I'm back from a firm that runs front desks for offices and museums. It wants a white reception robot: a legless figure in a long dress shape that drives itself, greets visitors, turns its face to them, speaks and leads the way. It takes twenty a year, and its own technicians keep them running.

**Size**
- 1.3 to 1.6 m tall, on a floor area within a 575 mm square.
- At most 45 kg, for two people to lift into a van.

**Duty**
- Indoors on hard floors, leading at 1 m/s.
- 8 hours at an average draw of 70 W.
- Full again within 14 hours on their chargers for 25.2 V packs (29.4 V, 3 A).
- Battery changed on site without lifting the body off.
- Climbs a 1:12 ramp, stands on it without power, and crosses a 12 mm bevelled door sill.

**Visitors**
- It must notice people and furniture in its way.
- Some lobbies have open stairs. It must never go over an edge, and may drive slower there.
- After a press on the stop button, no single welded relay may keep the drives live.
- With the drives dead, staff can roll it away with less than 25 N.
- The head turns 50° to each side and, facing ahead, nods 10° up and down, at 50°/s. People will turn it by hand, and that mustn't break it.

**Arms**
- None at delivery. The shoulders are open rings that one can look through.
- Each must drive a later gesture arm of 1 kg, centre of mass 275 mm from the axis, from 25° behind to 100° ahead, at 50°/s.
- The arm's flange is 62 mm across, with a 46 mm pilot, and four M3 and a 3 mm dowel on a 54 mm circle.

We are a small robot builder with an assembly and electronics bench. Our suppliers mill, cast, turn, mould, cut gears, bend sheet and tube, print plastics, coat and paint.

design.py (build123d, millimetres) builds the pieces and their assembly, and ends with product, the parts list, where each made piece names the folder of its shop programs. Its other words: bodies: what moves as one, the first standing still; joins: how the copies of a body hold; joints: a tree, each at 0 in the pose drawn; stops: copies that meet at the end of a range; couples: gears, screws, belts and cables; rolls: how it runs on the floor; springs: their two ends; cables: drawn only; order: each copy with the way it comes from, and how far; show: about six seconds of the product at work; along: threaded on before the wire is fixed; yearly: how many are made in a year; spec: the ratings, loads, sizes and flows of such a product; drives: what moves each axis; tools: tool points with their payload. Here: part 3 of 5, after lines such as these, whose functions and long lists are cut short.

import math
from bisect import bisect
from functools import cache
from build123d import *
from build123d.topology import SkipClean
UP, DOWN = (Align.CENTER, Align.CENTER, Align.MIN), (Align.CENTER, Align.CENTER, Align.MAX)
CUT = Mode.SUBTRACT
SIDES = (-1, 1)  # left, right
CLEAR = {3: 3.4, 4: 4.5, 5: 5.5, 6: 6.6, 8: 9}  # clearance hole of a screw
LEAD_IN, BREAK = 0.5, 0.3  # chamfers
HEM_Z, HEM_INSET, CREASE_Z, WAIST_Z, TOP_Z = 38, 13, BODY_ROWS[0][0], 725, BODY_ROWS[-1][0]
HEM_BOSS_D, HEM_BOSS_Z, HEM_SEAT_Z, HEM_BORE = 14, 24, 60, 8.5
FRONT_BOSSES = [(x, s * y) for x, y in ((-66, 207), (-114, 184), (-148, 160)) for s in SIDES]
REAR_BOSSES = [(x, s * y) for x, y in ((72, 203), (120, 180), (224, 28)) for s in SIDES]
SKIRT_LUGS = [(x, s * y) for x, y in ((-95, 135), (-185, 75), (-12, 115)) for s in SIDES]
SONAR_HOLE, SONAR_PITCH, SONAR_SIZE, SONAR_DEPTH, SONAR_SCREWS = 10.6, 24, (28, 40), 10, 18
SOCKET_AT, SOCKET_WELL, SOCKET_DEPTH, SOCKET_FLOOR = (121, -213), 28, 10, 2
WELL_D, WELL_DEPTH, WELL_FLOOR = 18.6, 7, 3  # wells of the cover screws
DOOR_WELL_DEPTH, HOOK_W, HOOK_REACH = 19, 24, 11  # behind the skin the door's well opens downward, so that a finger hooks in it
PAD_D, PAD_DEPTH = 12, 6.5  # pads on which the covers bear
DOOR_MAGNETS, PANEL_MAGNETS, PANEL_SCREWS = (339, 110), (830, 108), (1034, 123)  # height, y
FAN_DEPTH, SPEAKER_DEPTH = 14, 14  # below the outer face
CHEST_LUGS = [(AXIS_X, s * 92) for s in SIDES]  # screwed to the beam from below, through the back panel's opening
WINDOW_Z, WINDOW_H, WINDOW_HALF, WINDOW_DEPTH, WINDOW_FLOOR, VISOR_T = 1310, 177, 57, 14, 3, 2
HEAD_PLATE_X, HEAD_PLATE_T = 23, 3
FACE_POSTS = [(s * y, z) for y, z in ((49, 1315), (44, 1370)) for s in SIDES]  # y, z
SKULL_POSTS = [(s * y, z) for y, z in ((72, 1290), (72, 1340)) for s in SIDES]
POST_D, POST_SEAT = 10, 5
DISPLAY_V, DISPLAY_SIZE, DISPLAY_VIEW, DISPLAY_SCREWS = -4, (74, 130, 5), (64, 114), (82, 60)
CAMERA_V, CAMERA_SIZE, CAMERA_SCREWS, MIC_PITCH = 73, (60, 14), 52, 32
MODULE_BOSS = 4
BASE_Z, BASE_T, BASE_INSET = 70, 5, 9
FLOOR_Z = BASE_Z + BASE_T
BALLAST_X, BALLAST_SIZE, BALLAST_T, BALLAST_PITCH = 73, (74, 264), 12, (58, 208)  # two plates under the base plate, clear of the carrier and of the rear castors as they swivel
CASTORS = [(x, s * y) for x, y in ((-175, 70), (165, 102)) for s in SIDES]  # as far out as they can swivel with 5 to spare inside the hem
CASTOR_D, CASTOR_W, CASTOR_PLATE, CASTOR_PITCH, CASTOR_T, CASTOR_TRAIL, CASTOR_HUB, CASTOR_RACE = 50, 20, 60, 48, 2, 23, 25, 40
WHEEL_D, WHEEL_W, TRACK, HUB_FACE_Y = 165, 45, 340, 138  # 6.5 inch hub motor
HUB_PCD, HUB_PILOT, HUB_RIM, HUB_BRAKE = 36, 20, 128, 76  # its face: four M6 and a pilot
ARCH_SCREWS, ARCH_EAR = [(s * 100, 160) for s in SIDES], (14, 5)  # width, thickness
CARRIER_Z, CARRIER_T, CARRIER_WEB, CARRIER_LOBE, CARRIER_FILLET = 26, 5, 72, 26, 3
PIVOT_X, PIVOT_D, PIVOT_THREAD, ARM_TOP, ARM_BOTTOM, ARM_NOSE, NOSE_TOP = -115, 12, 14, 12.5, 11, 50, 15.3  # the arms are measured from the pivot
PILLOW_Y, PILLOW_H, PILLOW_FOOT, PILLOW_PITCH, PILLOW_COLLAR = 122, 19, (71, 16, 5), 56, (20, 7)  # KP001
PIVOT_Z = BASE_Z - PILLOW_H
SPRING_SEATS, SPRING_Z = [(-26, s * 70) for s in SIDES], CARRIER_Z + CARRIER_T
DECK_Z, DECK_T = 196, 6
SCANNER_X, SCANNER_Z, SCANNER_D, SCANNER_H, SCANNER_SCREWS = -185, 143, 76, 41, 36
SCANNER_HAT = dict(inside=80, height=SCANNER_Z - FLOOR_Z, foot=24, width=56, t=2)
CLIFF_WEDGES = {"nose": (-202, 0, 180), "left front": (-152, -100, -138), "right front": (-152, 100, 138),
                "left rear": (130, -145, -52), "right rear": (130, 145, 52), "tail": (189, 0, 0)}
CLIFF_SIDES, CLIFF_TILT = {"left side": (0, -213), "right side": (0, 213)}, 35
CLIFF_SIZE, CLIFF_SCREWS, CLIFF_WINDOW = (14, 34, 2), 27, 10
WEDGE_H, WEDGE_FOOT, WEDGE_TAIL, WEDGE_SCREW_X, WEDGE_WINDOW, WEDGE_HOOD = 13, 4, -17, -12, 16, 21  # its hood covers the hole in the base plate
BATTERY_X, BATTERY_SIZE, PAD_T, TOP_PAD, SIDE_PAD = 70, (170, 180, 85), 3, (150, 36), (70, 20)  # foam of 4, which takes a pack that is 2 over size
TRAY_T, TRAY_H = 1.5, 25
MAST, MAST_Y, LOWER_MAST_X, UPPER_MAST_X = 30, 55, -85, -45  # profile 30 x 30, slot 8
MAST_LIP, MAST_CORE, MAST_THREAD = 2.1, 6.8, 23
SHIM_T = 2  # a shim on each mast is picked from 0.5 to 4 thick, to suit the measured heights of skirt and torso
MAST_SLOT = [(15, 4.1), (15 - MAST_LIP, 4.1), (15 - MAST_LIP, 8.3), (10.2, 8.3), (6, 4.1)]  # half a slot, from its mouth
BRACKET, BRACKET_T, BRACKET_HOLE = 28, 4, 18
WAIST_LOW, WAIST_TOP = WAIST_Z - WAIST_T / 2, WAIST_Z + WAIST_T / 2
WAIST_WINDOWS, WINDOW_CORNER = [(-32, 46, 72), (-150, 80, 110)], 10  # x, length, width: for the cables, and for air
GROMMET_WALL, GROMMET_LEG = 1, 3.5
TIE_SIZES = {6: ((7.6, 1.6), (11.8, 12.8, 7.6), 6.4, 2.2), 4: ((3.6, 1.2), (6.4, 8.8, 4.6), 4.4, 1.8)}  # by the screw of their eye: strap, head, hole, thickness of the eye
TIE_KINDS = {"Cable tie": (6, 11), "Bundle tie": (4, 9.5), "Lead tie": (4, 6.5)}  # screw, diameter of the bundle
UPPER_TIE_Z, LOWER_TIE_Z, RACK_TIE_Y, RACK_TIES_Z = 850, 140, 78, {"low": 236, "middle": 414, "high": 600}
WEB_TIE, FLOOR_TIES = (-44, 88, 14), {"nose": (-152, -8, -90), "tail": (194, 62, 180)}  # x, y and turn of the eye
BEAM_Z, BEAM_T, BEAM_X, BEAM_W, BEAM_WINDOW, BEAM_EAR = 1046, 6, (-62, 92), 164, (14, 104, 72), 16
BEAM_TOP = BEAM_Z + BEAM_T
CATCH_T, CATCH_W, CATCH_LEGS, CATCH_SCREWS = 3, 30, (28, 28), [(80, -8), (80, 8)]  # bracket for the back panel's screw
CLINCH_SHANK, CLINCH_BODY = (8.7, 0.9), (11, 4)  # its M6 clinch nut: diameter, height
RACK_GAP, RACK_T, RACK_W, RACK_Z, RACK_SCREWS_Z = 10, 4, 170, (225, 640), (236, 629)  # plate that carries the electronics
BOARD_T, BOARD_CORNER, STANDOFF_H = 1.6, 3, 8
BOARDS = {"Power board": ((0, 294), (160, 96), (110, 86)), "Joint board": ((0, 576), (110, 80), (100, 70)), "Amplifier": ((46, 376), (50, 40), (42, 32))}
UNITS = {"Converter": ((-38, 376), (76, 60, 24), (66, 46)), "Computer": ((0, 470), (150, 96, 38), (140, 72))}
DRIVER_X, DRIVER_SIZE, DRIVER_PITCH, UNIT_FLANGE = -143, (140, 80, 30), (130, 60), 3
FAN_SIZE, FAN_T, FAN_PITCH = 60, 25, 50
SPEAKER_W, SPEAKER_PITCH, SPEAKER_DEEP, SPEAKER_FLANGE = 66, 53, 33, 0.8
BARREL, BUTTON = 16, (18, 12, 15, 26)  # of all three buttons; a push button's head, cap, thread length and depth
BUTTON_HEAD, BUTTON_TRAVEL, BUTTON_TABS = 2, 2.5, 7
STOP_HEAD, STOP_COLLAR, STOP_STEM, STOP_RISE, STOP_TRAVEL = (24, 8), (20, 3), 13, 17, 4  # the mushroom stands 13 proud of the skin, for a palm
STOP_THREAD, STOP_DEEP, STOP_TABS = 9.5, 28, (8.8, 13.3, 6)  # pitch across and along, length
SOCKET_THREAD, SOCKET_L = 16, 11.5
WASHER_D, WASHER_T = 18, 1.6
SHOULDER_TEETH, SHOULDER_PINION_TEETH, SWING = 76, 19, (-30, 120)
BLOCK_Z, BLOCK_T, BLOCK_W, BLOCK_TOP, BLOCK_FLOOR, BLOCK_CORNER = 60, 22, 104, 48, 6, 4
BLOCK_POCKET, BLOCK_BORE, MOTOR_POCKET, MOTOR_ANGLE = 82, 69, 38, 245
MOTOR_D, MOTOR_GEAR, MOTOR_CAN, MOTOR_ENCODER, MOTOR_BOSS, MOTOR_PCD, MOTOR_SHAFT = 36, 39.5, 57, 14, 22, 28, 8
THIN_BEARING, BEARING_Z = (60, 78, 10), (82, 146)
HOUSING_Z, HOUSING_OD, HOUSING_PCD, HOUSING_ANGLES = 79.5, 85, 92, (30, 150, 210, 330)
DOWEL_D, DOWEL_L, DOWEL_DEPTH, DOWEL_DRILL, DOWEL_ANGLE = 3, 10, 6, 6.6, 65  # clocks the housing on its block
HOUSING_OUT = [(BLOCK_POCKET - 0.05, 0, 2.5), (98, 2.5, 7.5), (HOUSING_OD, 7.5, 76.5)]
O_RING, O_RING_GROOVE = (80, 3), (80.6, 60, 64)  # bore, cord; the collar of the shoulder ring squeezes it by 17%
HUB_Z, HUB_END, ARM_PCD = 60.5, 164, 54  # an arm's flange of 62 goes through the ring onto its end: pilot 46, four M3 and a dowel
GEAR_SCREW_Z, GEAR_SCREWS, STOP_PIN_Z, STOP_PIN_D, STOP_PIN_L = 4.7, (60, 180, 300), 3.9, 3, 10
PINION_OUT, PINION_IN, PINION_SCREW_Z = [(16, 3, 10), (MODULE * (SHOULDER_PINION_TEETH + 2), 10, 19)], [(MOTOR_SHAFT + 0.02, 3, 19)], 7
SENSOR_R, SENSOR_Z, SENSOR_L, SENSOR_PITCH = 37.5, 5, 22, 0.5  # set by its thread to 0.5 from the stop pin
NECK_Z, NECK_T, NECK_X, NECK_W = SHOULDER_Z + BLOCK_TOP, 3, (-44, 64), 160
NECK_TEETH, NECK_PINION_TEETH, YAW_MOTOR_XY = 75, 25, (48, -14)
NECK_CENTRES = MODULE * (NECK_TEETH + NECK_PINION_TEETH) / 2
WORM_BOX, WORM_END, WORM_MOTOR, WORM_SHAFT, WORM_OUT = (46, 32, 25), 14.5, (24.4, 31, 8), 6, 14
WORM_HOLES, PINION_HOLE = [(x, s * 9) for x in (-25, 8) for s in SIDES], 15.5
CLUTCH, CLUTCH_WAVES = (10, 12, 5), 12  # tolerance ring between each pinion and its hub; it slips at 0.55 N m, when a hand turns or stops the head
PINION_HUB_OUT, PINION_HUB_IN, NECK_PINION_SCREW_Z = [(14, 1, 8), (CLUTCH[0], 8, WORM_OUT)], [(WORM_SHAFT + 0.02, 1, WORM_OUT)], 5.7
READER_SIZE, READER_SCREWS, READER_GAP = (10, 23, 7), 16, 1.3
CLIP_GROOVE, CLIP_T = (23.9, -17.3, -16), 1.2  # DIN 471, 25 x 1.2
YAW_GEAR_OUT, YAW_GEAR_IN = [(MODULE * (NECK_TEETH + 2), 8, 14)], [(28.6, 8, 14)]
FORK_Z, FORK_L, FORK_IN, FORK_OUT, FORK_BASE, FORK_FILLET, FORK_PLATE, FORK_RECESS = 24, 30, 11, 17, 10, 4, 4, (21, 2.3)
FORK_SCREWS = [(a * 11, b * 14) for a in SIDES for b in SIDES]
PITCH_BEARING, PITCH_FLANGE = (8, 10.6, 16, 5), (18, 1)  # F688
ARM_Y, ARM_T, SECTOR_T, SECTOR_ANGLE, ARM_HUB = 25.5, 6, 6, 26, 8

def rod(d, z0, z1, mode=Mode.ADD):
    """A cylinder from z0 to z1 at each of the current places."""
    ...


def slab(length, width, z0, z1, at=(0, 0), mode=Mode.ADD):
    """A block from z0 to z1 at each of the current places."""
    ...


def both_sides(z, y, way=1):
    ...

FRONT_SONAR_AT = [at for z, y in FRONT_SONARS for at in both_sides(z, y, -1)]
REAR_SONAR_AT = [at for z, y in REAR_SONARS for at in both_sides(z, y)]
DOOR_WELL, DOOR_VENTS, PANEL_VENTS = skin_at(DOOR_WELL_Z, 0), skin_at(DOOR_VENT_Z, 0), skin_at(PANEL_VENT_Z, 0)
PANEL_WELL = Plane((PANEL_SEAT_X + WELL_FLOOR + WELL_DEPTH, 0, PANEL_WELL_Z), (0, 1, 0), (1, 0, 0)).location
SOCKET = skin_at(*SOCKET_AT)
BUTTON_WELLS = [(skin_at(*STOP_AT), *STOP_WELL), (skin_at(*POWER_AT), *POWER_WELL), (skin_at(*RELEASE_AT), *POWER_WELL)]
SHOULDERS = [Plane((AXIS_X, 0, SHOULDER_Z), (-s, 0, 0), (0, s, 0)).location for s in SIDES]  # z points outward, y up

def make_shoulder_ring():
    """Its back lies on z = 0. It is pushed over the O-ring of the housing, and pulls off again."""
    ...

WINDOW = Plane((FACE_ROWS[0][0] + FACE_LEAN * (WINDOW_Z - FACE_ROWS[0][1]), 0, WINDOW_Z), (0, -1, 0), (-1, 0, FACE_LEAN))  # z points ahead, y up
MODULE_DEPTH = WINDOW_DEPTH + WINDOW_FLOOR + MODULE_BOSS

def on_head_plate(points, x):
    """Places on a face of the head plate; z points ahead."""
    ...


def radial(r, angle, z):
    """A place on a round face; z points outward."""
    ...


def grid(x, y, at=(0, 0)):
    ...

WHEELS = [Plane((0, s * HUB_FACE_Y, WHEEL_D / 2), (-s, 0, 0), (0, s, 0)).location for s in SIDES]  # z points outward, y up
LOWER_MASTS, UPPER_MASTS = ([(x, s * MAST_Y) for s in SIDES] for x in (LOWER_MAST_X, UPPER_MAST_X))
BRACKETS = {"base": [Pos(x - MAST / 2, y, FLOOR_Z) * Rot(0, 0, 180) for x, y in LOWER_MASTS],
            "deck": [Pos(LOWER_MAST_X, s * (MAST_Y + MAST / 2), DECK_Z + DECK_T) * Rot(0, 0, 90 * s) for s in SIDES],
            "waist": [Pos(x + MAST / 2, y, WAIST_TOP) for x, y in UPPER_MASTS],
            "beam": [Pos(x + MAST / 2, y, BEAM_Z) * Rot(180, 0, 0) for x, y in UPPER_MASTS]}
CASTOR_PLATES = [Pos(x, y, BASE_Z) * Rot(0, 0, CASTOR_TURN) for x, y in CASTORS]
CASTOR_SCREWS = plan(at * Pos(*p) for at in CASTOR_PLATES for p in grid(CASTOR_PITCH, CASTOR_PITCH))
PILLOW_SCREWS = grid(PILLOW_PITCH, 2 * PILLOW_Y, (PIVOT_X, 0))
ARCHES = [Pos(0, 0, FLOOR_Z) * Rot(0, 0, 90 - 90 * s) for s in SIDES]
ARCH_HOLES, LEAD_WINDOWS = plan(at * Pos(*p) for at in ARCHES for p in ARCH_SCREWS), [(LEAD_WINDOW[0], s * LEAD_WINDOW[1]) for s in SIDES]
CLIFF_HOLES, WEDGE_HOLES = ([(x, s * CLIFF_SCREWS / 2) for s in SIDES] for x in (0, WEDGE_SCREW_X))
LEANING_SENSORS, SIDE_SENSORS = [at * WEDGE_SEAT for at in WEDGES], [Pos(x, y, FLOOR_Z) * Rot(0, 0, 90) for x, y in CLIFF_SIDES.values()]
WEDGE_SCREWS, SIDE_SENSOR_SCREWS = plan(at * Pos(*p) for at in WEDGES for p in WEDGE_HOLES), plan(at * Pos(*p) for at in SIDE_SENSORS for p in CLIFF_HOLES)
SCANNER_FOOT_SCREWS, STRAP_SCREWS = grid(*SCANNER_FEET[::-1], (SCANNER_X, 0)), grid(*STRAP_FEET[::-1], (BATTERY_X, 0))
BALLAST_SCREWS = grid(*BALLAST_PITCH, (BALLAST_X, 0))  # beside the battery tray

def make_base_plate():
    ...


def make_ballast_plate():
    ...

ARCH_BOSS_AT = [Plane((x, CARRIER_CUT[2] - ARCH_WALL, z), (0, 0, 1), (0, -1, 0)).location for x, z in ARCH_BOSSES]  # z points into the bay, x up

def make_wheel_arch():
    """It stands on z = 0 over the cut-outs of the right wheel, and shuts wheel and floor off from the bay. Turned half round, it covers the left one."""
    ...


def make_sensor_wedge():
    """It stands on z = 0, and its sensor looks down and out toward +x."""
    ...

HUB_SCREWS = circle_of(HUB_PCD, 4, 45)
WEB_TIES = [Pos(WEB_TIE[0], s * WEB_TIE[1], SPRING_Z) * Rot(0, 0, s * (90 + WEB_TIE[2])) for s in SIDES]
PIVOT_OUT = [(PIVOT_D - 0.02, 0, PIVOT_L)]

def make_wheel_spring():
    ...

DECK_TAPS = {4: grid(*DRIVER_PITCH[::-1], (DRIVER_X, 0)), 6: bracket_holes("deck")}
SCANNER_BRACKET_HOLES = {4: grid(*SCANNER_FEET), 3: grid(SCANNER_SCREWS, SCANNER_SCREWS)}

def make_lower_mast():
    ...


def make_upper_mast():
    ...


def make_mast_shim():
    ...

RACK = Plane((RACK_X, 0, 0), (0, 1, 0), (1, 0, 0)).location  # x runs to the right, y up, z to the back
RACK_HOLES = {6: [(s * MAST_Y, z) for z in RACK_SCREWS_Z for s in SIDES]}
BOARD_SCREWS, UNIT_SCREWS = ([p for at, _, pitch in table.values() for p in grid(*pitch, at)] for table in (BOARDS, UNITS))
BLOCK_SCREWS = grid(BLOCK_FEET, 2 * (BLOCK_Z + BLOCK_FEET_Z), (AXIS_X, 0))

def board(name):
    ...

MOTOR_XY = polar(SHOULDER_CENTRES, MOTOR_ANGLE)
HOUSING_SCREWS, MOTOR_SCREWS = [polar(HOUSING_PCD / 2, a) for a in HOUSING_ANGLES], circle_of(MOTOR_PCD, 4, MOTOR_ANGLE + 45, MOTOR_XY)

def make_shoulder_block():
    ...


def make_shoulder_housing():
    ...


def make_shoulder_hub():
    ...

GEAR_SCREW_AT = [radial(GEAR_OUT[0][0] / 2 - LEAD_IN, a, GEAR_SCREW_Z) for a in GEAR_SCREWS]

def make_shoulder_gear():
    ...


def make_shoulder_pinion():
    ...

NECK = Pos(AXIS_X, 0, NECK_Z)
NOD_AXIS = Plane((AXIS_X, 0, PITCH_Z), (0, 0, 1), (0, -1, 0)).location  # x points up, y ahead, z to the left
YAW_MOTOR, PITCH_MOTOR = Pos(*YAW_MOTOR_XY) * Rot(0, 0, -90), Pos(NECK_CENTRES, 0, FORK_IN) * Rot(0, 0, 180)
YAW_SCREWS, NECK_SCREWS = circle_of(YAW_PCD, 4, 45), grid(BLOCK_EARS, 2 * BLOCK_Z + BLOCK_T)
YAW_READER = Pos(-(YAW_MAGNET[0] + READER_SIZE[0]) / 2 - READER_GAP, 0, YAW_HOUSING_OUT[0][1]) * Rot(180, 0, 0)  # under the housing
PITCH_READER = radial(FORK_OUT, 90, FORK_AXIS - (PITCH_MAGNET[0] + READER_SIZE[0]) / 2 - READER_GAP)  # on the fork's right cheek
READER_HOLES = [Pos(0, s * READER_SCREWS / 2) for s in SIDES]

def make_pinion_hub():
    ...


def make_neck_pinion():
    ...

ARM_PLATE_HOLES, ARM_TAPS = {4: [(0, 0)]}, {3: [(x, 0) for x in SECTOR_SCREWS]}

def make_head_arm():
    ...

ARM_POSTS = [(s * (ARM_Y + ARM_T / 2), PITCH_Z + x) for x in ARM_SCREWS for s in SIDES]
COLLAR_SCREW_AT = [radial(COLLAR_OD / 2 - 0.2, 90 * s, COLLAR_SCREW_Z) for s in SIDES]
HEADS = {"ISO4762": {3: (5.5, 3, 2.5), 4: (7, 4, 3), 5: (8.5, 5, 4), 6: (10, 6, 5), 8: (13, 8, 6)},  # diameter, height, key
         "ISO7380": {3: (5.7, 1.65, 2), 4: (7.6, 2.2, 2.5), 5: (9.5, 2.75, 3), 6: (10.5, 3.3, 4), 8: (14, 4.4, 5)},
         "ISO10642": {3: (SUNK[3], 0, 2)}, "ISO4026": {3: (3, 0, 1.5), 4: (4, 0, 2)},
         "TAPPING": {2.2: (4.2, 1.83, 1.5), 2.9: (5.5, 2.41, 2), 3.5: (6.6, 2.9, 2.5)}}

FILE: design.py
@cache
def screw(name):
    standard, size = name.split()
    d, length = map(float, size.lstrip("M").split("x"))
    head, height, key = HEADS[standard][d]
    with BuildPart() as part:
        with BuildSketch(Plane.XZ):
            tip = [(0, -length), (d / 2 - 0.12 * d, -length), (d / 2, 0.12 * d - length)]
            if standard == "ISO4762":
                Polygon(*tip, (d / 2, 0), (head / 2, 0), (head / 2, 0.9 * height), (head / 2 - 0.1 * height, height), (0, height), align=None)
            elif standard == "ISO10642":
                Polygon(*tip, (d / 2, (d - head) / 2), (head / 2, 0), (0, 0), align=None)
            elif standard == "ISO4026":
                Polygon(*tip, (d / 2, 0), (0, 0), align=None)
            else:
                with BuildLine():
                    rim, crown = (head / 2, 0.15 * height), (0.7 * key, height)
                    Polyline(crown, (0, height), *tip, (d / 2, 0), (head / 2, 0), rim)
                    RadiusArc(crown, rim, 0.6 * head)
                make_face()
        revolve(axis=Axis.Z)
        with BuildSketch(Plane.XY.offset(height)):
            RegularPolygon(key / 2, 6, major_radius=False)
        extrude(amount=-0.4 * d, mode=CUT)
    return part.part


@cache
def tube(outside, bore, z0, z1):
    """Inserts, washers, spacers and magnets."""
    with BuildPart() as part:
        rod(outside, z0, z1)
        if bore:
            rod(bore, z0, z1, CUT)
    return part.part


@cache
def nut(across, bore, z0, z1):
    with BuildPart() as part:
        with BuildSketch(Plane.XY.offset(z0)):
            RegularPolygon(across / 2, 6, major_radius=False)
            Circle(bore / 2, mode=CUT)
        extrude(amount=z1 - z0)
    return part.part


@cache
def spring_pin(length):
    """It runs down from z = 0; its slot faces -y, in the line of the load."""
    with BuildPart() as pin:
        rod(STOP_PIN_D, 0, -length)
        chamfer(pin.edges().filter_by(GeomType.CIRCLE), 0.6, 0.3)
        rod(0.6 * STOP_PIN_D, 0, -length, CUT)
        slab(0.36, STOP_PIN_D, 0, -length, (0, -STOP_PIN_D / 2), CUT)
    return pin.part


def clinch_nut():
    with BuildPart() as part:
        rod(CLINCH_BODY[0], 0, CLINCH_BODY[1])
        rod(CLINCH_SHANK[0], 0, -CLINCH_SHANK[1])
        rod(6, -CLINCH_SHANK[1], CLINCH_BODY[1], CUT)
    return part.part


@cache
def o_ring():
    with BuildPart() as ring:
        Torus(sum(O_RING) / 2, O_RING[1] / 2)
    return ring.part


@cache
def grommet(length, width, t):
    """A U section round the edge of a window, in a plate that lies on z = 0."""
    with BuildPart() as strip:
        with BuildSketch(Plane.XY.offset(-GROMMET_WALL)):
            for grow, mode in ((GROMMET_LEG, Mode.ADD), (-GROMMET_WALL, CUT)):
                RectangleRounded(length + 2 * grow, width + 2 * grow, WINDOW_CORNER + grow, mode=mode)
        extrude(amount=t + 2 * GROMMET_WALL)
        with BuildSketch():
            Rectangle(2 * length, 2 * width)
            RectangleRounded(length, width, WINDOW_CORNER, mode=CUT)
        extrude(amount=t, mode=CUT)
    return strip.part


def tie_loop(kind):
    """x and z of the middle of a tie's bundle."""
    size, bundle = TIE_KINDS[kind]
    strap, head, hole, _ = TIE_SIZES[size]
    return bundle / 2 + head[2] + hole, (bundle + strap[1] + head[0]) / 2


@cache
def cable_tie(kind):
    """Its screw eye lies on z = 0; the bundle runs along y."""
    size, bundle = TIE_KINDS[kind]
    (width, t), head, hole, eye = TIE_SIZES[size]
    with BuildPart() as tie:
        with BuildSketch():
            Circle(hole)
            Rectangle(hole + 1, 1.4 * hole, align=(Align.MIN, Align.CENTER))
            Circle(hole / 2, mode=CUT)
        extrude(amount=eye)
        slab(head[2], head[1], 0, head[0], (hole + head[2] / 2, 0))
        with BuildSketch(Plane.XZ), Locations(tie_loop(kind)):
            for r, mode in ((bundle / 2 + t, Mode.ADD), (bundle / 2, CUT)):
                Circle(r, mode=mode)
                Rectangle(r, r, align=Align.MAX, mode=mode)
        extrude(amount=width / 2, both=True)
    return tie.part


SLOT_NUT_T = 5.6


@cache
def slot_nut():
    """Its shoulders lie on z = 0 and the slot runs along x; a sprung ball presses on the slot's floor and keeps it where it is put."""
    floor = MAST_SLOT[-1][0] - MAST_SLOT[1][0]
    with BuildPart() as part:
        with BuildSketch(Plane.YZ.offset(-6)):
            half = [(4.3, -SLOT_NUT_T), (6.7, -3.2), (6.7, 0), (3.9, 0), (3.9, 1.2)]
            Polygon(*half, *[(-y, z) for y, z in half[::-1]], align=None)
        extrude(amount=18)
        with Locations((9, 0, floor + 1.75)):
            Sphere(1.75)
        rod(6, -SLOT_NUT_T, 2, CUT)
    return part.part


RACK_STUD = 8


@cache
def rack_spacer():
    with BuildPart() as part:
        with BuildSketch():
            RegularPolygon(6.5, 6, major_radius=False)
        extrude(amount=RACK_GAP)
        rod(6, -RACK_STUD, 0)
        chamfer(part.edges().group_by(Axis.Z)[0], 0.6)
        rod(6, 1.5, RACK_GAP, CUT)
    return part.part


@cache
def dowel():
    """It runs up from z = 0."""
    with BuildPart() as part:
        rod(DOWEL_D, 0, DOWEL_L)
        chamfer(part.edges().filter_by(GeomType.CIRCLE), BREAK)
    return part.part


@cache
def tolerance_ring():
    """A band whose waves are sprung between hub and bore."""
    bore, outside, width = CLUTCH
    with BuildPart() as ring:
        with PolarLocations(0, CLUTCH_WAVES):
            slab(outside, 1.4, 0.5, width - 0.5, (outside / 2, 0))
        rod(outside + 0.03, 0, width, Mode.INTERSECT)
        rod(bore + 0.4, 0, width)
        rod(bore - 0.03, 0, width, CUT)
    return ring.part


@cache
def corner_bracket():
    with BuildPart() as part:
        with BuildSketch(Plane.XZ):
            Polygon((0, 0), (BRACKET, 0), (BRACKET, BRACKET_T), (BRACKET_T, BRACKET), (0, BRACKET), align=None)
        extrude(amount=BRACKET / 2, both=True)
        slab(BRACKET, BRACKET - 6, BRACKET_T, BRACKET, (BRACKET / 2 + BRACKET_T, 0), CUT)
        with Locations(Pos(BRACKET_HOLE, 0, 0), radial(0, 0, BRACKET_HOLE)):
            rod(CLEAR[6], 0, BRACKET_T, CUT)
    return part.part


@cache
def standoff():
    with BuildPart() as part:
        rod(6.49, 0, STANDOFF_H)
        chamfer(part.edges().filter_by(GeomType.CIRCLE), 0.44)
        with BuildSketch():
            RegularPolygon(2.75, 6, major_radius=False, rotation=30)
        extrude(amount=STANDOFF_H, mode=Mode.INTERSECT)
        rod(3, 2, STANDOFF_H, CUT)
        rod(2.35, 0, -0.75)
        rod(3, -0.75, -6)
        chamfer(part.edges().group_by(Axis.Z)[0], 0.3)
    return part.part


@cache
def outer_ring(size, flange=None):
    """Of a sealed ball bearing, with its seals."""
    _, shoulder, outside, width = size
    with BuildPart() as ring:
        rod(outside, 0, width)
        chamfer(ring.edges().filter_by(GeomType.CIRCLE), BREAK)
        if flange:
            rod(flange[0], width - flange[1], width)
        rod(shoulder + 0.2, 0, width, CUT)
        for z in (0, width - 0.3):
            rod((shoulder + outside) / 2 + 0.5, z, z + 0.3, CUT)
    return ring.part


@cache
def inner_ring(size):
    bore, shoulder, _, width = size
    with BuildPart() as ring:
        rod(shoulder, 0, width)
        rod(bore, 0, width, CUT)
        chamfer(ring.edges().filter_by(GeomType.CIRCLE).group_by(SortBy.RADIUS)[0], BREAK)
    return ring.part


BALL_D, BALLS = 4.5, 28
BALL_CIRCLE = (THIN_BEARING[0] + THIN_BEARING[1]) / 2


@cache
def thin_ring(way):
    """The outer (way 1) or inner ring (-1) of the thin-section bearing."""
    face, lip, width = THIN_BEARING[way > 0], BALL_CIRCLE + way * 0.6 * BALL_D, THIN_BEARING[2]
    with BuildPart() as ring:
        with BuildSketch(Plane.XZ) as section_:
            with Locations(((face + lip) / 4, width / 2)):
                Rectangle(abs(face - lip) / 2, width)
            chamfer(section_.vertices(), 0.4)
            with Locations((BALL_CIRCLE / 2, width / 2)):
                Circle(0.52 * BALL_D, mode=CUT)
        revolve(axis=Axis.Z)
    return ring.part


@cache
def thin_balls():
    middle = THIN_BEARING[2] / 2
    with BuildPart() as balls:
        add(tube(BALL_CIRCLE + 1.6, BALL_CIRCLE - 1.6, middle - 0.9, middle + 2.7))  # cage
        with Locations((0, 0, middle)), PolarLocations(BALL_CIRCLE / 2, BALLS):
            Sphere(BALL_D / 2)
    return balls.part


def circlip():
    inner = CLIP_GROOVE[0] / 2
    with BuildPart() as ring:
        with BuildSketch():
            with Locations((0, 0.6)):
                Circle(inner + 2.4)
            with Locations((0, -inner)):
                Rectangle(12.2, 10)
            Circle(inner + 4.4, mode=Mode.INTERSECT)
            Circle(inner, mode=CUT)
            Rectangle(4.2, 2 * inner, align=(Align.CENTER, Align.MAX), mode=CUT)
            with Locations((0, -inner - 1.8)), GridLocations(8.2, 0, 2, 1):
                Circle(1, mode=CUT)
        extrude(amount=CLIP_T)
    return ring.part


# ================================================================ Bought units
CASTOR_AXLE = Pos(-CASTOR_TRAIL, 0, CASTOR_D / 2 - BASE_Z) * Rot(90, 0, 0)
CASTOR_CROWN = -10


@cache
def castor_plate():
    with BuildPart() as part:
        with BuildSketch():
            RectangleRounded(CASTOR_PLATE, CASTOR_PLATE, 5)
            with GridLocations(CASTOR_PITCH, CASTOR_PITCH, 2, 2):
                Circle(3.1, mode=CUT)
        extrude(amount=-CASTOR_T)
        with Locations((0, 0, -CASTOR_T)):
            Cone(0.46 * CASTOR_RACE, 0.36 * CASTOR_RACE, 3.6, align=DOWN)  # upper ball race
        rod(8, -CASTOR_T, CASTOR_CROWN - CASTOR_T - 0.2)  # king pin, riveted under the fork
        rod(11, CASTOR_CROWN - CASTOR_T - 0.2, CASTOR_CROWN - CASTOR_T - 2)
    return part.part


@cache
def castor_fork():
    with BuildPart() as part:
        with BuildSketch(Plane.YZ):
            with Locations((0, CASTOR_CROWN - BASE_Z)):
                RectangleRounded(CASTOR_HUB + 2 * CASTOR_T, 2 * BASE_Z, 2.5 * CASTOR_T)
                RectangleRounded(CASTOR_HUB, 2 * BASE_Z - 2 * CASTOR_T, 1.5 * CASTOR_T, mode=CUT)
        extrude(amount=2 * CASTOR_D, both=True)
        with BuildSketch(Plane.XZ):
            with Locations((-CASTOR_TRAIL, CASTOR_D / 2 - BASE_Z)):
                Circle(7.8)
            with Locations((0, CASTOR_CROWN - 4)):
                Rectangle(CASTOR_RACE, 8)
            make_hull()
        extrude(amount=CASTOR_D, both=True, mode=Mode.INTERSECT)
        with Locations((0, 0, CASTOR_CROWN)):
            Cone(CASTOR_RACE / 2, 0.46 * CASTOR_RACE, 4, align=UP)  # lower ball race
        rod(8.2, 0, CASTOR_CROWN - CASTOR_T, CUT)
        with Locations(CASTOR_AXLE):
            rod(6, -CASTOR_HUB / 2 - 6, CASTOR_HUB / 2 + 6)
            for s in SIDES:
                rod(10, s * (CASTOR_HUB / 2 + CASTOR_T), s * (CASTOR_HUB / 2 + CASTOR_T + 3.9))
    return part.part


@cache
def castor_wheel():
    with BuildPart() as part:
        with Locations(CASTOR_AXLE):
            rod(CASTOR_D, -CASTOR_W / 2, CASTOR_W / 2)
        fillet(part.edges().filter_by(GeomType.CIRCLE), 3.2)
        with Locations(CASTOR_AXLE):
            for s in SIDES:
                rod(0.7 * CASTOR_D, s * 4, s * CASTOR_W / 2, CUT)
            rod(15, 0.2 - CASTOR_HUB / 2, CASTOR_HUB / 2 - 0.2)
            rod(6.2, -CASTOR_HUB, CASTOR_HUB, CUT)
    return part.part


PILLOW_AXIS = Pos(0, 0, PILLOW_H) * Rot(90, 0, 0)  # z points to the collar
PILLOW_RING, PILLOW_SET_Z = 16.5, (PILLOW_FOOT[1] + PILLOW_COLLAR[1]) / 2 + 0.2


@cache
def pillow_block():
    """Its foot lies on z = 0; with the outer ring and the seals of its insert."""
    length, width, foot = PILLOW_FOOT
    with BuildPart() as part:
        with BuildSketch():
            SlotOverall(length, width)
            with GridLocations(PILLOW_PITCH, 0, 2, 1):
                Circle(3.5, mode=CUT)
        extrude(amount=foot)
        slab(2 * PILLOW_H - 4, width - 3, 0, PILLOW_H)
        with Locations(PILLOW_AXIS):
            rod(2 * PILLOW_H - 1, 1 - width / 2, width / 2 - 1)
            rod(PILLOW_RING + 0.2, -width, width, CUT)
            for s in SIDES:
                rod(28, s * 4, s * width, CUT)
    return part.part


@cache
def pillow_ring():
    """Its inner ring with the locking collar."""
    half = PILLOW_FOOT[1] / 2 + 0.2
    with BuildPart() as part:
        rod(PILLOW_RING, -5, half)
        rod(PILLOW_COLLAR[0], half, half + PILLOW_COLLAR[1])
        rod(PIVOT_D, -5, 2 * half, CUT)
        with Locations(radial(0, 90, PILLOW_SET_Z)):
            rod(4, 0, PILLOW_COLLAR[0], CUT)
    return part.part


WHEEL_MID = TRACK / 2 - HUB_FACE_Y
WHEEL_IN, WHEEL_OUT = WHEEL_MID - WHEEL_W / 2, WHEEL_MID + WHEEL_W / 2
HUB_THREAD = 13


@cache
def hub_stator():
    with BuildPart() as part:
        rod(HUB_PILOT - 0.05, -3, 0)
        rod(48, 0, WHEEL_IN + 5)  # mounting face
        rod(HUB_BRAKE, 3, WHEEL_IN + 0.8)  # magnet of the brake, which springs close when its coil is off
        rod(15, 0, WHEEL_OUT - 3)  # axle
        rod(HUB_RIM - 22, WHEEL_MID - 13, WHEEL_MID + 13)  # wound core
        with Locations(*HUB_SCREWS):
            rod(6, 0, HUB_THREAD, CUT)
        rod(11, -3, 6, CUT)  # the leads come out here
    return part.part


@cache
def hub_rotor():
    with BuildPart() as part:
        rod(HUB_RIM, WHEEL_IN + 1, WHEEL_OUT - 1)
        fillet(part.edges().filter_by(GeomType.CIRCLE), 2)
        rod(HUB_RIM - 20, WHEEL_MID - 13.2, WHEEL_MID + 13.2, CUT)
        rod(48.2, 0, WHEEL_IN + 5.2, CUT)
        rod(15.1, 0, WHEEL_OUT - 2.8, CUT)
    return part.part


@cache
def hub_tyre():
    with BuildPart() as part:
        rod(WHEEL_D, WHEEL_IN, WHEEL_OUT)
        fillet(part.edges().filter_by(GeomType.CIRCLE), 10)
        rod(HUB_RIM, WHEEL_IN, WHEEL_OUT, CUT)
    return part.part


MOTOR_END = -MOTOR_GEAR - MOTOR_CAN - MOTOR_ENCODER


@cache
def planetary_gearbox():
    with BuildPart() as part:
        rod(MOTOR_D, 0, -MOTOR_GEAR)
        chamfer(part.edges().filter_by(GeomType.CIRCLE), 0.4)
        with BuildSketch(Plane.XY.offset(-8), Plane.XY.offset(2 - MOTOR_GEAR)):  # joints of front cover, ring gear and motor flange
            Circle(MOTOR_D / 2)
            Circle(MOTOR_D / 2 - 0.4, mode=CUT)
        extrude(amount=0.5, mode=CUT)
        rod(MOTOR_BOSS, 0, 2.5)
        with PolarLocations(MOTOR_PCD / 2, 4, 45):
            rod(3, 0, -7, CUT)
        rod(MOTOR_SHAFT + 0.2, 3, -7, CUT)
    return part.part


@cache
def gear_motor():
    end = -MOTOR_GEAR - MOTOR_CAN
    with BuildPart() as part:
        rod(MOTOR_D - 0.2, -MOTOR_GEAR, end)
        fillet(part.edges().group_by(Axis.Z)[0], 1.07)
        rod(MOTOR_D - 0.04, end + 0.15 * MOTOR_CAN, end + 0.75 * MOTOR_CAN)  # flux ring
        rod(32.22, end, MOTOR_END)  # encoder under its cap
        slab(15, 5, MOTOR_END + 0.5, MOTOR_END - 4.5, (0, -7.16))  # six-way plug
        slab(13, 3.6, MOTOR_END - 1, MOTOR_END - 5, (0, -7.16), CUT)
    return part.part


@cache
def motor_shaft(d, flat, z0, z1, flat_l):
    with BuildPart() as part:
        rod(d, z0, z1)
        chamfer(part.edges().sort_by(Axis.Z)[-1], 0.4)
        slab(d, d, z1 - flat_l, z1, (flat, 0), CUT)
    return part.part


WORM_BACK = WORM_END - WORM_BOX[0] - WORM_MOTOR[1] - WORM_MOTOR[2]


@cache
def worm_motor():
    length, width, height = WORM_BOX
    with BuildPart() as part:
        slab(length, width, 0, -height, (WORM_END - length / 2, 0))
        fillet(part.edges().filter_by(Axis.Z), 3)
        rod(10, 0, 0.8)
        with Locations(radial(0, 0, -height / 2)):
            rod(WORM_MOTOR[0], WORM_END - length, WORM_BACK + WORM_MOTOR[2])
            rod(WORM_MOTOR[0] - 2, WORM_BACK + WORM_MOTOR[2], WORM_BACK)  # encoder with its six-way plug
        rod(WORM_SHAFT + 0.1, 1, -height, CUT)
        with Locations(*WORM_HOLES):
            rod(3, 0, -5, CUT)
    return part.part


@cache
def home_sensor():
    with BuildPart() as part:
        rod(5, 0, SENSOR_L)
    return part.part


@cache
def angle_reader():
    with BuildPart() as part:
        slab(*READER_SIZE[:2], 0, READER_SIZE[2])
        fillet(part.edges().filter_by(Axis.Z), 1.5)
        with Locations(*READER_HOLES):
            rod(CLEAR[3], 0, READER_SIZE[2], CUT)
    return part.part


CLIFF_H = 12


@cache
def cliff_sensor():
    """Its flange lies on z = 0, and it looks down."""
    with BuildPart() as part:
        with BuildSketch():
            RectangleRounded(*CLIFF_SIZE[:2], 3)
            with GridLocations(0, CLIFF_SCREWS, 1, 2):
                Circle(CLEAR[3] / 2, mode=CUT)
        extrude(amount=CLIFF_SIZE[2])
        slab(CLIFF_SIZE[0], CLIFF_SCREWS - 9, 0, CLIFF_H)  # with two plugs, in and out
        rod(CLIFF_WINDOW - 0.6, 0, -BASE_T)
    return part.part


def scanner():
    with BuildPart() as part:
        rod(SCANNER_D, 0, SCANNER_H - 17)
        rod(SCANNER_D - 4, 0, SCANNER_H)  # window
        fillet(part.edges().sort_by(Axis.Z)[-1], 3)
        with GridLocations(SCANNER_SCREWS, SCANNER_SCREWS, 2, 2):
            rod(3, 0, 6, CUT)
    return part.part


BATTERY_PLUG = (-55, -40)


def battery():
    with BuildPart() as part:
        Box(*BATTERY_SIZE, align=UP)
        fillet(part.edges(), 4)
        slab(16, 20, BATTERY_SIZE[2], BATTERY_SIZE[2] + 8, BATTERY_PLUG)
    return part.part


def finned_unit(size, pitch):
    """A cased unit on a flange."""
    length, width, height = size
    with BuildPart() as part:
        with BuildSketch():
            RectangleRounded(length, width, 3)
            with GridLocations(*pitch, 2, 2):
                Circle(CLEAR[4] / 2, mode=CUT)
        extrude(amount=UNIT_FLANGE)
        slab(pitch[0] - 12, width, 0, height)
        with GridLocations(8, 0, int(pitch[0] - 20) // 8, 1):
            slab(4, width, height - 5, height, mode=CUT)
    return part.part


def amplifier():
    with BuildPart() as part:
        add(board("Amplifier"))
        slab(20, 16, BOARD_T, BOARD_T + 9)  # heat sink
        with GridLocations(36, 0, 2, 1):
            slab(7, 18, BOARD_T, BOARD_T + 8)  # plugs
    return part.part


@cache
def sonar():
    """Its board lies under z = 0."""
    with BuildPart() as part:
        slab(*SONAR_SIZE, 0, -BOARD_T)
        with GridLocations(0, SONAR_PITCH, 1, 2):
            rod(SONAR_HOLE - 0.6, 0, SONAR_DEPTH - 3)
            slab(12, 6, -BOARD_T, -BOARD_T - 6)  # plugs, in and out
        with GridLocations(SONAR_SCREWS, 0, 2, 1):
            rod(2.4, 0, -BOARD_T, CUT)
    return part.part


DISPLAY_PLUG = (0, -25)  # low, near the pitch axis, where it stays 25 from the motor as the head looks up


def display():
    length, height, _ = DISPLAY_SIZE
    with BuildPart() as part:
        with BuildSketch():
            Rectangle(length, height)
            with GridLocations(0, DISPLAY_SCREWS[1], 1, 2):
                SlotOverall(DISPLAY_SCREWS[0] + 7, 7)
            with GridLocations(*DISPLAY_SCREWS, 2, 2):
                Circle(1.2, mode=CUT)
        extrude(amount=-BOARD_T)
        slab(length - 5, height - 8, 0, DISPLAY_SIZE[2] - BOARD_T)
        slab(16, 10, -BOARD_T, -BOARD_T - 7, DISPLAY_PLUG)
    return part.part


def camera():
    with BuildPart() as part:
        slab(*CAMERA_SIZE, 0, -BOARD_T)
        rod(8, 0, MODULE_BOSS + WINDOW_FLOOR - 1)
        with GridLocations(MIC_PITCH, 0, 2, 1):
            rod(6, 0, MODULE_BOSS - 0.5)
        slab(10, 5, -BOARD_T, -BOARD_T - 5)
        with GridLocations(CAMERA_SCREWS, 0, 2, 1):
            rod(2.4, 0, -BOARD_T, CUT)
    return part.part


SPEAKER_BOWL, SPEAKER_MAGNET = (29, 25.5, 19), (45, 22, 8)  # radius at the mouth and at the floor, depth; outside, bore, thickness


def speaker_frame():
    """The flange's back lies on z = 0; the sound goes to +z."""
    (a, b, deep), t = SPEAKER_BOWL, SPEAKER_FLANGE
    with BuildPart() as part:
        with BuildSketch(Plane.XZ):
            Polygon((0, -deep), (b, -deep), (a + 0.9, 0), (a + 0.9, t), (a, t), (b - 0.9, t - deep), (0, t - deep), align=None)
        revolve(axis=Axis.Z)
        with PolarLocations((a + b) / 2, 4), Locations((0, 0, -0.48 * deep)):
            Box(12, 25.62, deep / 2, mode=CUT)  # windows behind the cone
        with BuildSketch():
            Circle(SPEAKER_W / 2)
            with GridLocations(SPEAKER_PITCH, SPEAKER_PITCH, 2, 2):
                Circle(3.6)
            make_hull()
            Circle(a, mode=CUT)
            with GridLocations(SPEAKER_PITCH, SPEAKER_PITCH, 2, 2):
                Circle(1.8, mode=CUT)
        extrude(amount=t)
        for z in (-deep, 3 - SPEAKER_DEEP):
            rod(SPEAKER_MAGNET[0] - 2, z, z - 3)
        rod(SPEAKER_MAGNET[1] - 4, -deep, -SPEAKER_DEEP)  # pole
    return part.part


def speaker_magnet():
    outside, bore, thickness = SPEAKER_MAGNET
    with BuildPart() as part:
        add(tube(outside, bore, 3 - SPEAKER_DEEP, 3 - SPEAKER_DEEP + thickness))
        chamfer(part.edges().filter_by(GeomType.CIRCLE), 0.5)
    return part.part


def speaker_cone():
    a, c, low, roll = SPEAKER_BOWL[0], SPEAKER_MAGNET[1] / 2 - 1.4, 2.5 - SPEAKER_BOWL[2], 0.08 * SPEAKER_W
    with BuildPart() as part:
        with BuildSketch(Plane.XZ):  # edge, roll, cone and dust cap, 0.4 thick
            with BuildLine():
                for z in (0.8, 1.2):
                    Line((a + 1.5, z), (a - 0.5, z))
                    ThreePointArc((a - 0.5, z), (a - 0.5 - roll / 2, z + 0.35 * roll), (a - 0.5 - roll, z))
                    Line((a - 0.5 - roll, z), (c, low + z))
                    ThreePointArc((c, low + z), (c / 2, low + z + 0.26 * c), (0, low + z + 0.35 * c))
                Line((a + 1.5, 0.8), (a + 1.5, 1.2))
                Line((0, low + 0.35 * c + 0.8), (0, low + 0.35 * c + 1.2))
            make_face()
        revolve(axis=Axis.Z)
        with BuildSketch(Plane.XY.offset(SPEAKER_FLANGE)):  # card ring that holds the edge down
            Circle(SPEAKER_W / 2 - 0.5)
            Circle(a + 0.5, mode=CUT)
        extrude(amount=1.2)
    return part.part


def speaker_terminals():
    with BuildPart() as part:
        slab(10, 2.8, -SPEAKER_BOWL[2], -SPEAKER_BOWL[2] - 1, (0, -23))
        with GridLocations(6, 0, 2, 1):
            slab(2.4, 8.1, -SPEAKER_BOWL[2] - 1, -SPEAKER_BOWL[2] - 1.5, (0, -25.65))
    return part.part


FAN_HUB, FAN_BORE = 31, 57


def fan_frame():
    with BuildPart() as part:
        with BuildSketch(Plane.XY, Plane.XY.offset(FAN_T - 4)):
            RectangleRounded(FAN_SIZE, FAN_SIZE, 4)
        extrude(amount=4)
        rod(FAN_SIZE - 0.4, 0, FAN_T)
        rod(FAN_BORE, 0, FAN_T, CUT)
        rod(FAN_HUB, 0, 3)
        rod(3, 0, FAN_T - 4)
        with PolarLocations(0, 3, -90):
            slab(FAN_BORE / 2 + 0.5, 3.8, 0, 3, (FAN_BORE / 4 + 0.25, 0))
        with GridLocations(FAN_PITCH, FAN_PITCH, 2, 2):
            rod(4.3, 0, FAN_T, CUT)
    return part.part


def fan_rotor():
    with BuildPart() as part:
        with PolarLocations(FAN_BORE / 2 - 7, 7), Locations(Pos(0, 0, FAN_T / 2 + 1.5) * Rot(50, 0, 0)):
            Box(22, 22, 1)
        rod(FAN_BORE - 1.6, 0, FAN_T, Mode.INTERSECT)
        rod(FAN_HUB, 3.2, FAN_T - 0.5)
        rod(3.1, 0, FAN_T - 3.9, CUT)
    return part.part


def button_body():
    head, cap, thread, depth = BUTTON
    with BuildPart() as part:
        rod(head, 0, BUTTON_HEAD)
        chamfer(part.edges().sort_by(Axis.Z)[-1], 0.8)
        rod(BARREL, 0, -thread)
        rod(BARREL - 2, 0, -depth)
        with GridLocations(BARREL / 4, 0, 3, 1):
            slab(0.5, 2.8, -depth, -depth - BUTTON_TABS)
        rod(cap + 0.2, BUTTON_HEAD - 2.6 - BUTTON_TRAVEL, BUTTON_HEAD, CUT)
    return part.part


def stop_body():
    """Its collar lies on z = 0."""
    with BuildPart() as part:
        rod(STOP_COLLAR[0], 0, STOP_COLLAR[1])
        fillet(part.edges().sort_by(Axis.Z)[-1], 1.2)
        rod(BARREL, 0, -STOP_THREAD)
        rod(STOP_STEM + 0.3, STOP_COLLAR[1], -STOP_TRAVEL - 0.1, CUT)
    return part.part


def stop_head():
    d, height = STOP_HEAD
    with BuildPart() as part:
        rod(d, STOP_RISE - height, STOP_RISE)
        fillet(part.edges().sort_by(Axis.Z)[-1], 5)
        fillet(part.edges().sort_by(Axis.Z)[0], 1)
        rod(STOP_STEM, 0, STOP_RISE - height)
    return part.part


def stop_contacts():
    """Two contacts, closed until it is pressed, on a coupling that clips to the body's end."""
    across, along, length = STOP_TABS
    with BuildPart() as part:
        slab(STOP_COLLAR[0], STOP_COLLAR[0], -STOP_THREAD, -STOP_THREAD - 6)
        fillet(part.edges().filter_by(Axis.Z), 2)
        with GridLocations(across, 0, 2, 1):
            slab(across - 0.3, along + 4.5, -STOP_THREAD - 6, -STOP_DEEP)
        with GridLocations(across, along, 2, 2):
            slab(2.8, 0.5, -STOP_DEEP, -STOP_DEEP - length)
    return part.part


def charge_socket():
    """The panel's back lies on z = 0."""
    with BuildPart() as part:
        rod(SOCKET_THREAD, -7.5, SOCKET_L)
        rod(19, -2.5, 0)
        rod(13.2, 1, SOCKET_L, CUT)
        with PolarLocations(3.8, 3, 150):
            rod(2, -12, SOCKET_L - 2)
    return part.part


@cache
def foam_pad(size):
    with BuildPart() as part:
        Box(*size, PAD_T, align=UP)
    return part.part


# ================================================================ Where each copy stands
def level(points, z, flip=False):
    return [Pos(x, y, z) * Rot(180 * flip, 0, 0) for x, y in points]


def on(frames, places):
    return [frame * place for frame in frames for place in places]


def raised(frames, z, flip=False):
    return on(frames, level([(0, 0)], z, flip))


def meshed(direction, gear_turn, ratio):
    """How far a pinion with an odd number of teeth is turned, that lies in this direction from its gear."""
    return Rot(0, 0, direction + (direction - gear_turn) * ratio)


SHOULDER_RATIO, NECK_RATIO = SHOULDER_TEETH / SHOULDER_PINION_TEETH, NECK_TEETH / NECK_PINION_TEETH
HUB_TURNS = (SWING[1], -SWING[0])  # where the stop pins stand with the arm side down
HUBS = [at * Pos(0, 0, HUB_Z) * Rot(0, 0, turn) for at, turn in zip(SHOULDERS, HUB_TURNS)]
BLOCKS = raised(SHOULDERS, BLOCK_Z)
SHOULDER_MOTORS = on(BLOCKS, [Pos(*MOTOR_XY) * Rot(0, 0, MOTOR_ANGLE + 90)])
SHOULDER_PINIONS = [at * Pos(*MOTOR_XY) * meshed(MOTOR_ANGLE, turn, SHOULDER_RATIO) for at, turn in zip(BLOCKS, HUB_TURNS)]
SENSORS = on(BLOCKS, [radial(SENSOR_R, 0, SENSOR_Z)])
NECK_MOTORS = [NECK * YAW_MOTOR, NOD_AXIS * PITCH_MOTOR]
NECK_PINIONS = [NECK * Pos(*YAW_MOTOR_XY) * meshed(math.degrees(math.atan2(*YAW_MOTOR_XY[::-1])), 0, NECK_RATIO), NOD_AXIS * Pos(NECK_CENTRES, 0, FORK_IN)]
FLANGE_Y = FORK_OUT + PITCH_FLANGE[1]
PITCH_BEARINGS = raised([NOD_AXIS, NOD_AXIS * Rot(180, 0, 0)], FLANGE_Y - PITCH_BEARING[3])
CASTOR_AT = [Pos(x, y, BASE_Z) * Rot(0, 0, 180) for x, y in CASTORS]  # trailing
CARRIER = Pos(0, 0, CARRIER_Z) * Rot(0, 0, 90)
PIVOT_ENDS = [Plane((PIVOT_X, s * HUB_FACE_Y, PIVOT_Z), (1, 0, 0), (0, s, 0)).location for s in SIDES]  # z points outward
PILLOWS = [Pos(PIVOT_X, s * PILLOW_Y, BASE_Z) * Rot(0, 180, 90 - 90 * s) for s in SIDES]  # collars inward
READERS = [NECK * YAW_READER, NECK * Pos(0, 0, FORK_Z) * PITCH_READER]
SHIMS = level(LOWER_MASTS, WAIST_LOW - SHIM_T) + level(UPPER_MASTS, BEAM_Z - SHIM_T)
ALL_BRACKETS = [at for places in BRACKETS.values() for at in places]
RACK_SEATS = on([RACK], level(RACK_HOLES[6], 0))
BOARD_AT = {name: RACK * Pos(*at, RACK_T + STANDOFF_H) for name, (at, _, _) in BOARDS.items()}
UNIT_AT = {name: RACK * Pos(*at, RACK_T) for name, (at, _, _) in UNITS.items()}
SCANNER_BRACKET = Pos(SCANNER_X, 0, FLOOR_Z) * Rot(0, 0, 90)
BATTERY = Pos(BATTERY_X, 0, FLOOR_Z + TRAY_T)
STRAP = BATTERY * Rot(0, 0, 90)
SIDE_PADS = on([BATTERY], [radial(BATTERY_SIZE[0] / 2, a, TRAY_H / 2) * Rot(0, 0, 90) for a in (0, 180)] + [radial(BATTERY_SIZE[1] / 2, a, BATTERY_SIZE[2] / 2) for a in (90, 270)])
SONARS = raised(FRONT_SONAR_AT + REAR_SONAR_AT, -SONAR_DEPTH)
WELLS = raised([DOOR_WELL], -DOOR_WELL_DEPTH) + raised([PANEL_WELL], -WELL_DEPTH)
MAGNETS = raised(both_sides(*DOOR_MAGNETS) + both_sides(*PANEL_MAGNETS), -PAD_DEPTH)
FAN, SPEAKER = DOOR_VENTS * Pos(0, 0, -FAN_DEPTH) * Rot(180, 0, 0), PANEL_VENTS * Pos(0, 0, -SPEAKER_DEPTH - SPEAKER_FLANGE)

DISPLAY, CAMERA = (WINDOW.location * Pos(0, v, -MODULE_DEPTH - 1) for v in (DISPLAY_V, CAMERA_V))
SOCKET_SEAT = SOCKET * Pos(0, 0, -SOCKET_DEPTH - SOCKET_FLOOR)
STOP_BUTTON, POWER_BUTTON, RELEASE_BUTTON = (at * Pos(0, 0, -depth) for at, _, depth, _ in BUTTON_WELLS)
CLIFF_SENSORS = dict(zip([*CLIFF_WEDGES, *CLIFF_SIDES], LEANING_SENSORS + SIDE_SENSORS))
HAND = ("left", "right")
TIES = {}  # where it is: its screw, and the place of its eye
for where, x, z in (("upper mast", UPPER_MAST_X, UPPER_TIE_Z), ("lower mast", LOWER_MAST_X, LOWER_TIE_Z)):
    for s, side in zip(SIDES, HAND):
        face = s if z < WAIST_Z else -s
        TIES[f"{side} {where}"] = "Tie screw", Plane((x, s * MAST_Y + face * MAST / 2, z), (1, 0, 0), (0, face, 0)).location
for s, side, web, arch in zip(SIDES, HAND, WEB_TIES, ARCHES):
    TIES[f"{side} web"] = "Small tie screw", web
    TIES |= {f"{side} {height}": ("Small tie screw", RACK * Pos(s * RACK_TIE_Y, z, RACK_T) * Rot(0, 0, 90 - 90 * s)) for height, z in RACK_TIES_Z.items()}
    TIES |= {f"{side} arch {end}": ("Arch tie screw", arch * at) for end, at in zip(("front", "rear"), ARCH_BOSS_AT[::s])}
TIES |= {end: ("Small tie screw", Pos(x, y, FLOOR_Z) * Rot(0, 0, turn)) for end, (x, y, turn) in FLOOR_TIES.items()}
THICK_BUNDLES = ("left web", "right web", "left low", "left arch rear")
TIE_KIND = {where: "Cable tie" if "mast" in where else "Bundle tie" if where in THICK_BUNDLES else "Lead tie" for where in TIES}


def tie_places(name):
    """Of the ties of that kind, or with that screw."""
    return [at for where, (held_by, at) in TIES.items() if name in (held_by, TIE_KIND[where])]


SLOT_NUTS = on(ALL_BRACKETS, [radial(-MAST_LIP, 0, BRACKET_HOLE)]) + on(raised(RACK_SEATS, -RACK_GAP) + tie_places("Cable tie"), [Pos(0, 0, -MAST_LIP) * Rot(0, 0, 90)])
M4_INSERTS = level(SKIRT_LUGS, WAIST_LOW) + level(CHEST_LUGS, BEAM_TOP, True)
M3_INSERTS = raised(both_sides(*PANEL_SCREWS), -PAD_DEPTH) + on_head_plate(SKULL_POSTS, HEAD_PLATE_X + HEAD_PLATE_T)
M6_INSERT = WELLS[0] * Pos(0, 0, -WELL_FLOOR)

SCREWS = {  # name: standard, and the place of each copy. Those in the drives, the wheels and the frame are fitted with medium thread locker
    "Castor screw": ("ISO7380 M6x8", level(CASTOR_SCREWS, BASE_Z - CASTOR_T, True)),
    "Ballast screw": ("ISO7380 M6x30", level(BALLAST_SCREWS, BASE_Z - 2 * BALLAST_T, True)),
    "Hub motor screw": ("ISO4762 M6x16", on(WHEELS, level(HUB_SCREWS, -CARRIER_T, True))),
    "Pivot screw": ("ISO7380 M6x16", PIVOT_ENDS),
    "Pivot set screw": ("ISO4026 M4x4", on(PILLOWS, [PILLOW_AXIS * radial(PIVOT_OUT[0][0] / 2 + 4, 90, PILLOW_SET_Z)])),
    "Pillow block screw": ("ISO7380 M6x10", level(PILLOW_SCREWS, BASE_Z - PILLOW_FOOT[2], True)),
    "Spring seat screw": ("ISO4762 M8x8", level(SPRING_SEATS, SPRING_Z) + level(SPRING_SEATS, BASE_Z, True)),  # their heads stand in the springs
    "Cliff sensor screw": ("ISO7380 M3x6", level(SIDE_SENSOR_SCREWS, FLOOR_Z + CLIFF_SIZE[2])),
    "Leaning sensor screw": ("TAPPING 2.9x9.5", on(LEANING_SENSORS, level(CLIFF_HOLES, CLIFF_SIZE[2]))),
    "Wedge screw": ("ISO7380 M3x8", level(WEDGE_SCREWS, FLOOR_Z + WEDGE_FOOT)),
    "Arch screw": ("ISO7380 M4x10", level(ARCH_HOLES, FLOOR_Z + ARCH_EAR[1])),
    "Scanner screw": ("ISO7380 M3x6", on([SCANNER_BRACKET], level(SCANNER_BRACKET_HOLES[3], SCANNER_HAT["height"] - SCANNER_HAT["t"], True))),
    "Scanner bracket screw": ("ISO7380 M4x6", level(SCANNER_FOOT_SCREWS, FLOOR_Z + SCANNER_HAT["t"])),
    "Strap screw": ("ISO7380 M5x8", level(STRAP_SCREWS, FLOOR_Z + 2 * TRAY_T)),
    "Mast screw": ("ISO7380 M8x25", level(LOWER_MASTS, BASE_Z, True) + level(UPPER_MASTS, WAIST_LOW, True)
                   + level(UPPER_MASTS, BEAM_TOP) + level(LOWER_MASTS, WAIST_TOP)),
    "Bracket screw": ("ISO7380 M6x10", on(ALL_BRACKETS, [Pos(BRACKET_HOLE, 0, BRACKET_T), radial(BRACKET_T, 0, BRACKET_HOLE)])),
    "Driver screw": ("ISO7380 M4x8", level(DECK_TAPS[4], DECK_Z + DECK_T + UNIT_FLANGE)),
    "Rack screw": ("ISO7380 M6x10", raised(RACK_SEATS, RACK_T)),
    "Unit screw": ("ISO7380 M4x8", on([RACK], level(UNIT_SCREWS, RACK_T + UNIT_FLANGE))),
    "Board screw": ("ISO7380 M3x6", on([RACK], level(BOARD_SCREWS, RACK_T + STANDOFF_H + BOARD_T))),
    "Hem screw": ("ISO4762 M4x16", level(FRONT_BOSSES + REAR_BOSSES, HEM_SEAT_Z, True)),
    "Sonar screw": ("TAPPING 2.2x6.5", on(SONARS, level([(s * SONAR_SCREWS / 2, 0) for s in SIDES], -BOARD_T, True))),
    "Waist screw": ("ISO7380 M4x12", level(SKIRT_LUGS, WAIST_TOP)),
    "Torso screw": ("ISO7380 M4x12", level(CHEST_LUGS, BEAM_Z, True)),
    "Tie screw": ("ISO7380 M6x8", raised(tie_places("Tie screw"), TIE_SIZES[6][3])),
    "Small tie screw": ("ISO7380 M4x6", raised(tie_places("Small tie screw"), TIE_SIZES[4][3])),
    "Arch tie screw": ("TAPPING 3.5x9.5", raised(tie_places("Arch tie screw"), TIE_SIZES[4][3])),
    "Block screw": ("ISO4762 M5x16", level(BLOCK_SCREWS, BEAM_Z, True)),
    "Shoulder motor screw": ("ISO7380 M3x10", on(BLOCKS, level(MOTOR_SCREWS, BLOCK_FLOOR))),
    "Shoulder set screw": ("ISO4026 M4x5", on(SHOULDER_PINIONS, [radial(PINION_OUT[0][0] / 2, 0, PINION_SCREW_Z)])),
    "Gear screw": ("ISO10642 M3x6", on(HUBS, GEAR_SCREW_AT)),
    "Housing screw": ("ISO4762 M3x12", on(SHOULDERS, level(HOUSING_SCREWS, HOUSING_Z + HOUSING_OUT[1][2]))),
    "Neck plate screw": ("ISO7380 M4x10", on([NECK], level(NECK_SCREWS, NECK_T))),
    "Yaw housing screw": ("ISO7380 M3x8", on([NECK], level(YAW_SCREWS, NECK_T))),
    "Yaw motor screw": ("ISO7380 M3x6", on(NECK_MOTORS[:1], level(WORM_HOLES, NECK_T))),
    "Pitch motor screw": ("ISO7380 M3x8", on(NECK_MOTORS[1:], level(WORM_HOLES, FORK_PLATE))),
    "Neck set screw": ("ISO4026 M3x4", on(NECK_PINIONS, [radial(PINION_HUB_OUT[0][0] / 2 - 0.5, 0, NECK_PINION_SCREW_Z)])),
    "Angle reader screw": ("ISO7380 M3x12", raised(on(READERS, READER_HOLES), READER_SIZE[2])),
    "Fork screw": ("ISO4762 M3x25", on([NECK], level(FORK_SCREWS, YAW_GEAR_OUT[0][1], True))),
    "Sector screw": ("ISO10642 M3x12", on([NOD_AXIS], level(ARM_TAPS[3], ARM_Y - SECTOR_T, True))),
    "Pin screw": ("ISO7380 M4x12", raised([NOD_AXIS, NOD_AXIS * Rot(180, 0, 0)], ARM_Y + ARM_T)),
    "Collar screw": ("ISO10642 M3x10", on([NECK], COLLAR_SCREW_AT)),
    "Head plate screw": ("ISO7380 M3x8", on_head_plate(ARM_POSTS + SKULL_POSTS, HEAD_PLATE_X)),
    "Face screw": ("ISO4762 M3x8", on_head_plate(FACE_POSTS, HEAD_PLATE_X - POST_SEAT)),
    "Module screw": ("TAPPING 2.2x6.5", on([DISPLAY], level(grid(*DISPLAY_SCREWS), -BOARD_T, True))
                     + on([CAMERA], level([(s * CAMERA_SCREWS / 2, 0) for s in SIDES], -BOARD_T, True))),
    "Panel bracket screw": ("ISO7380 M4x8", level(CATCH_SCREWS, BEAM_Z - CATCH_T, True)),
    "Fan screw": ("TAPPING 3.5x32", on([FAN], level(grid(FAN_PITCH, FAN_PITCH), FAN_T))),
    "Speaker screw": ("TAPPING 2.9x6.5", on([SPEAKER], level(grid(SPEAKER_PITCH, SPEAKER_PITCH), 0, True))),
    "Cover screw": ("ISO7380 M6x12", raised(WELLS, WASHER_T)),
    "Panel screw": ("ISO10642 M3x12", raised(both_sides(*PANEL_SCREWS), -LEAD_IN)),
}


def screws(name):
    standard, places = SCREWS[name]
    return [at * screw(standard) for at in places]


if __name__ == "__main__":
    spring, lower_mast, upper_mast, shim = make_wheel_spring(), make_lower_mast(), make_upper_mast(), make_mast_shim()
    block, housing, hub, gear, ring = make_shoulder_block(), make_shoulder_housing(), make_shoulder_hub(), make_shoulder_gear(), make_shoulder_ring()
    shoulder_pinion, pinion_hub, neck_pinion, arm = make_shoulder_pinion(), make_pinion_hub(), make_neck_pinion(), make_head_arm()
    wheel_arch, wedge, ballast = make_wheel_arch(), make_sensor_wedge(), make_ballast_plate()
    shoulder_bearings = on(SHOULDERS, [Pos(0, 0, z) for z in BEARING_Z])
    assembly = Compound(children=[
        Pos(0, 0, BASE_Z) * make_base_plate(),  # Base plate-1
        *[Pos(0, 0, BASE_Z - n * BALLAST_T) * ballast for n in (1, 2)],  # Ballast plate
        *[at * castor_plate() for at in CASTOR_PLATES],  # Castor plate
        *[at * castor_fork() for at in CASTOR_AT],  # Castor fork
        *[at * castor_wheel() for at in CASTOR_AT],  # Castor wheel
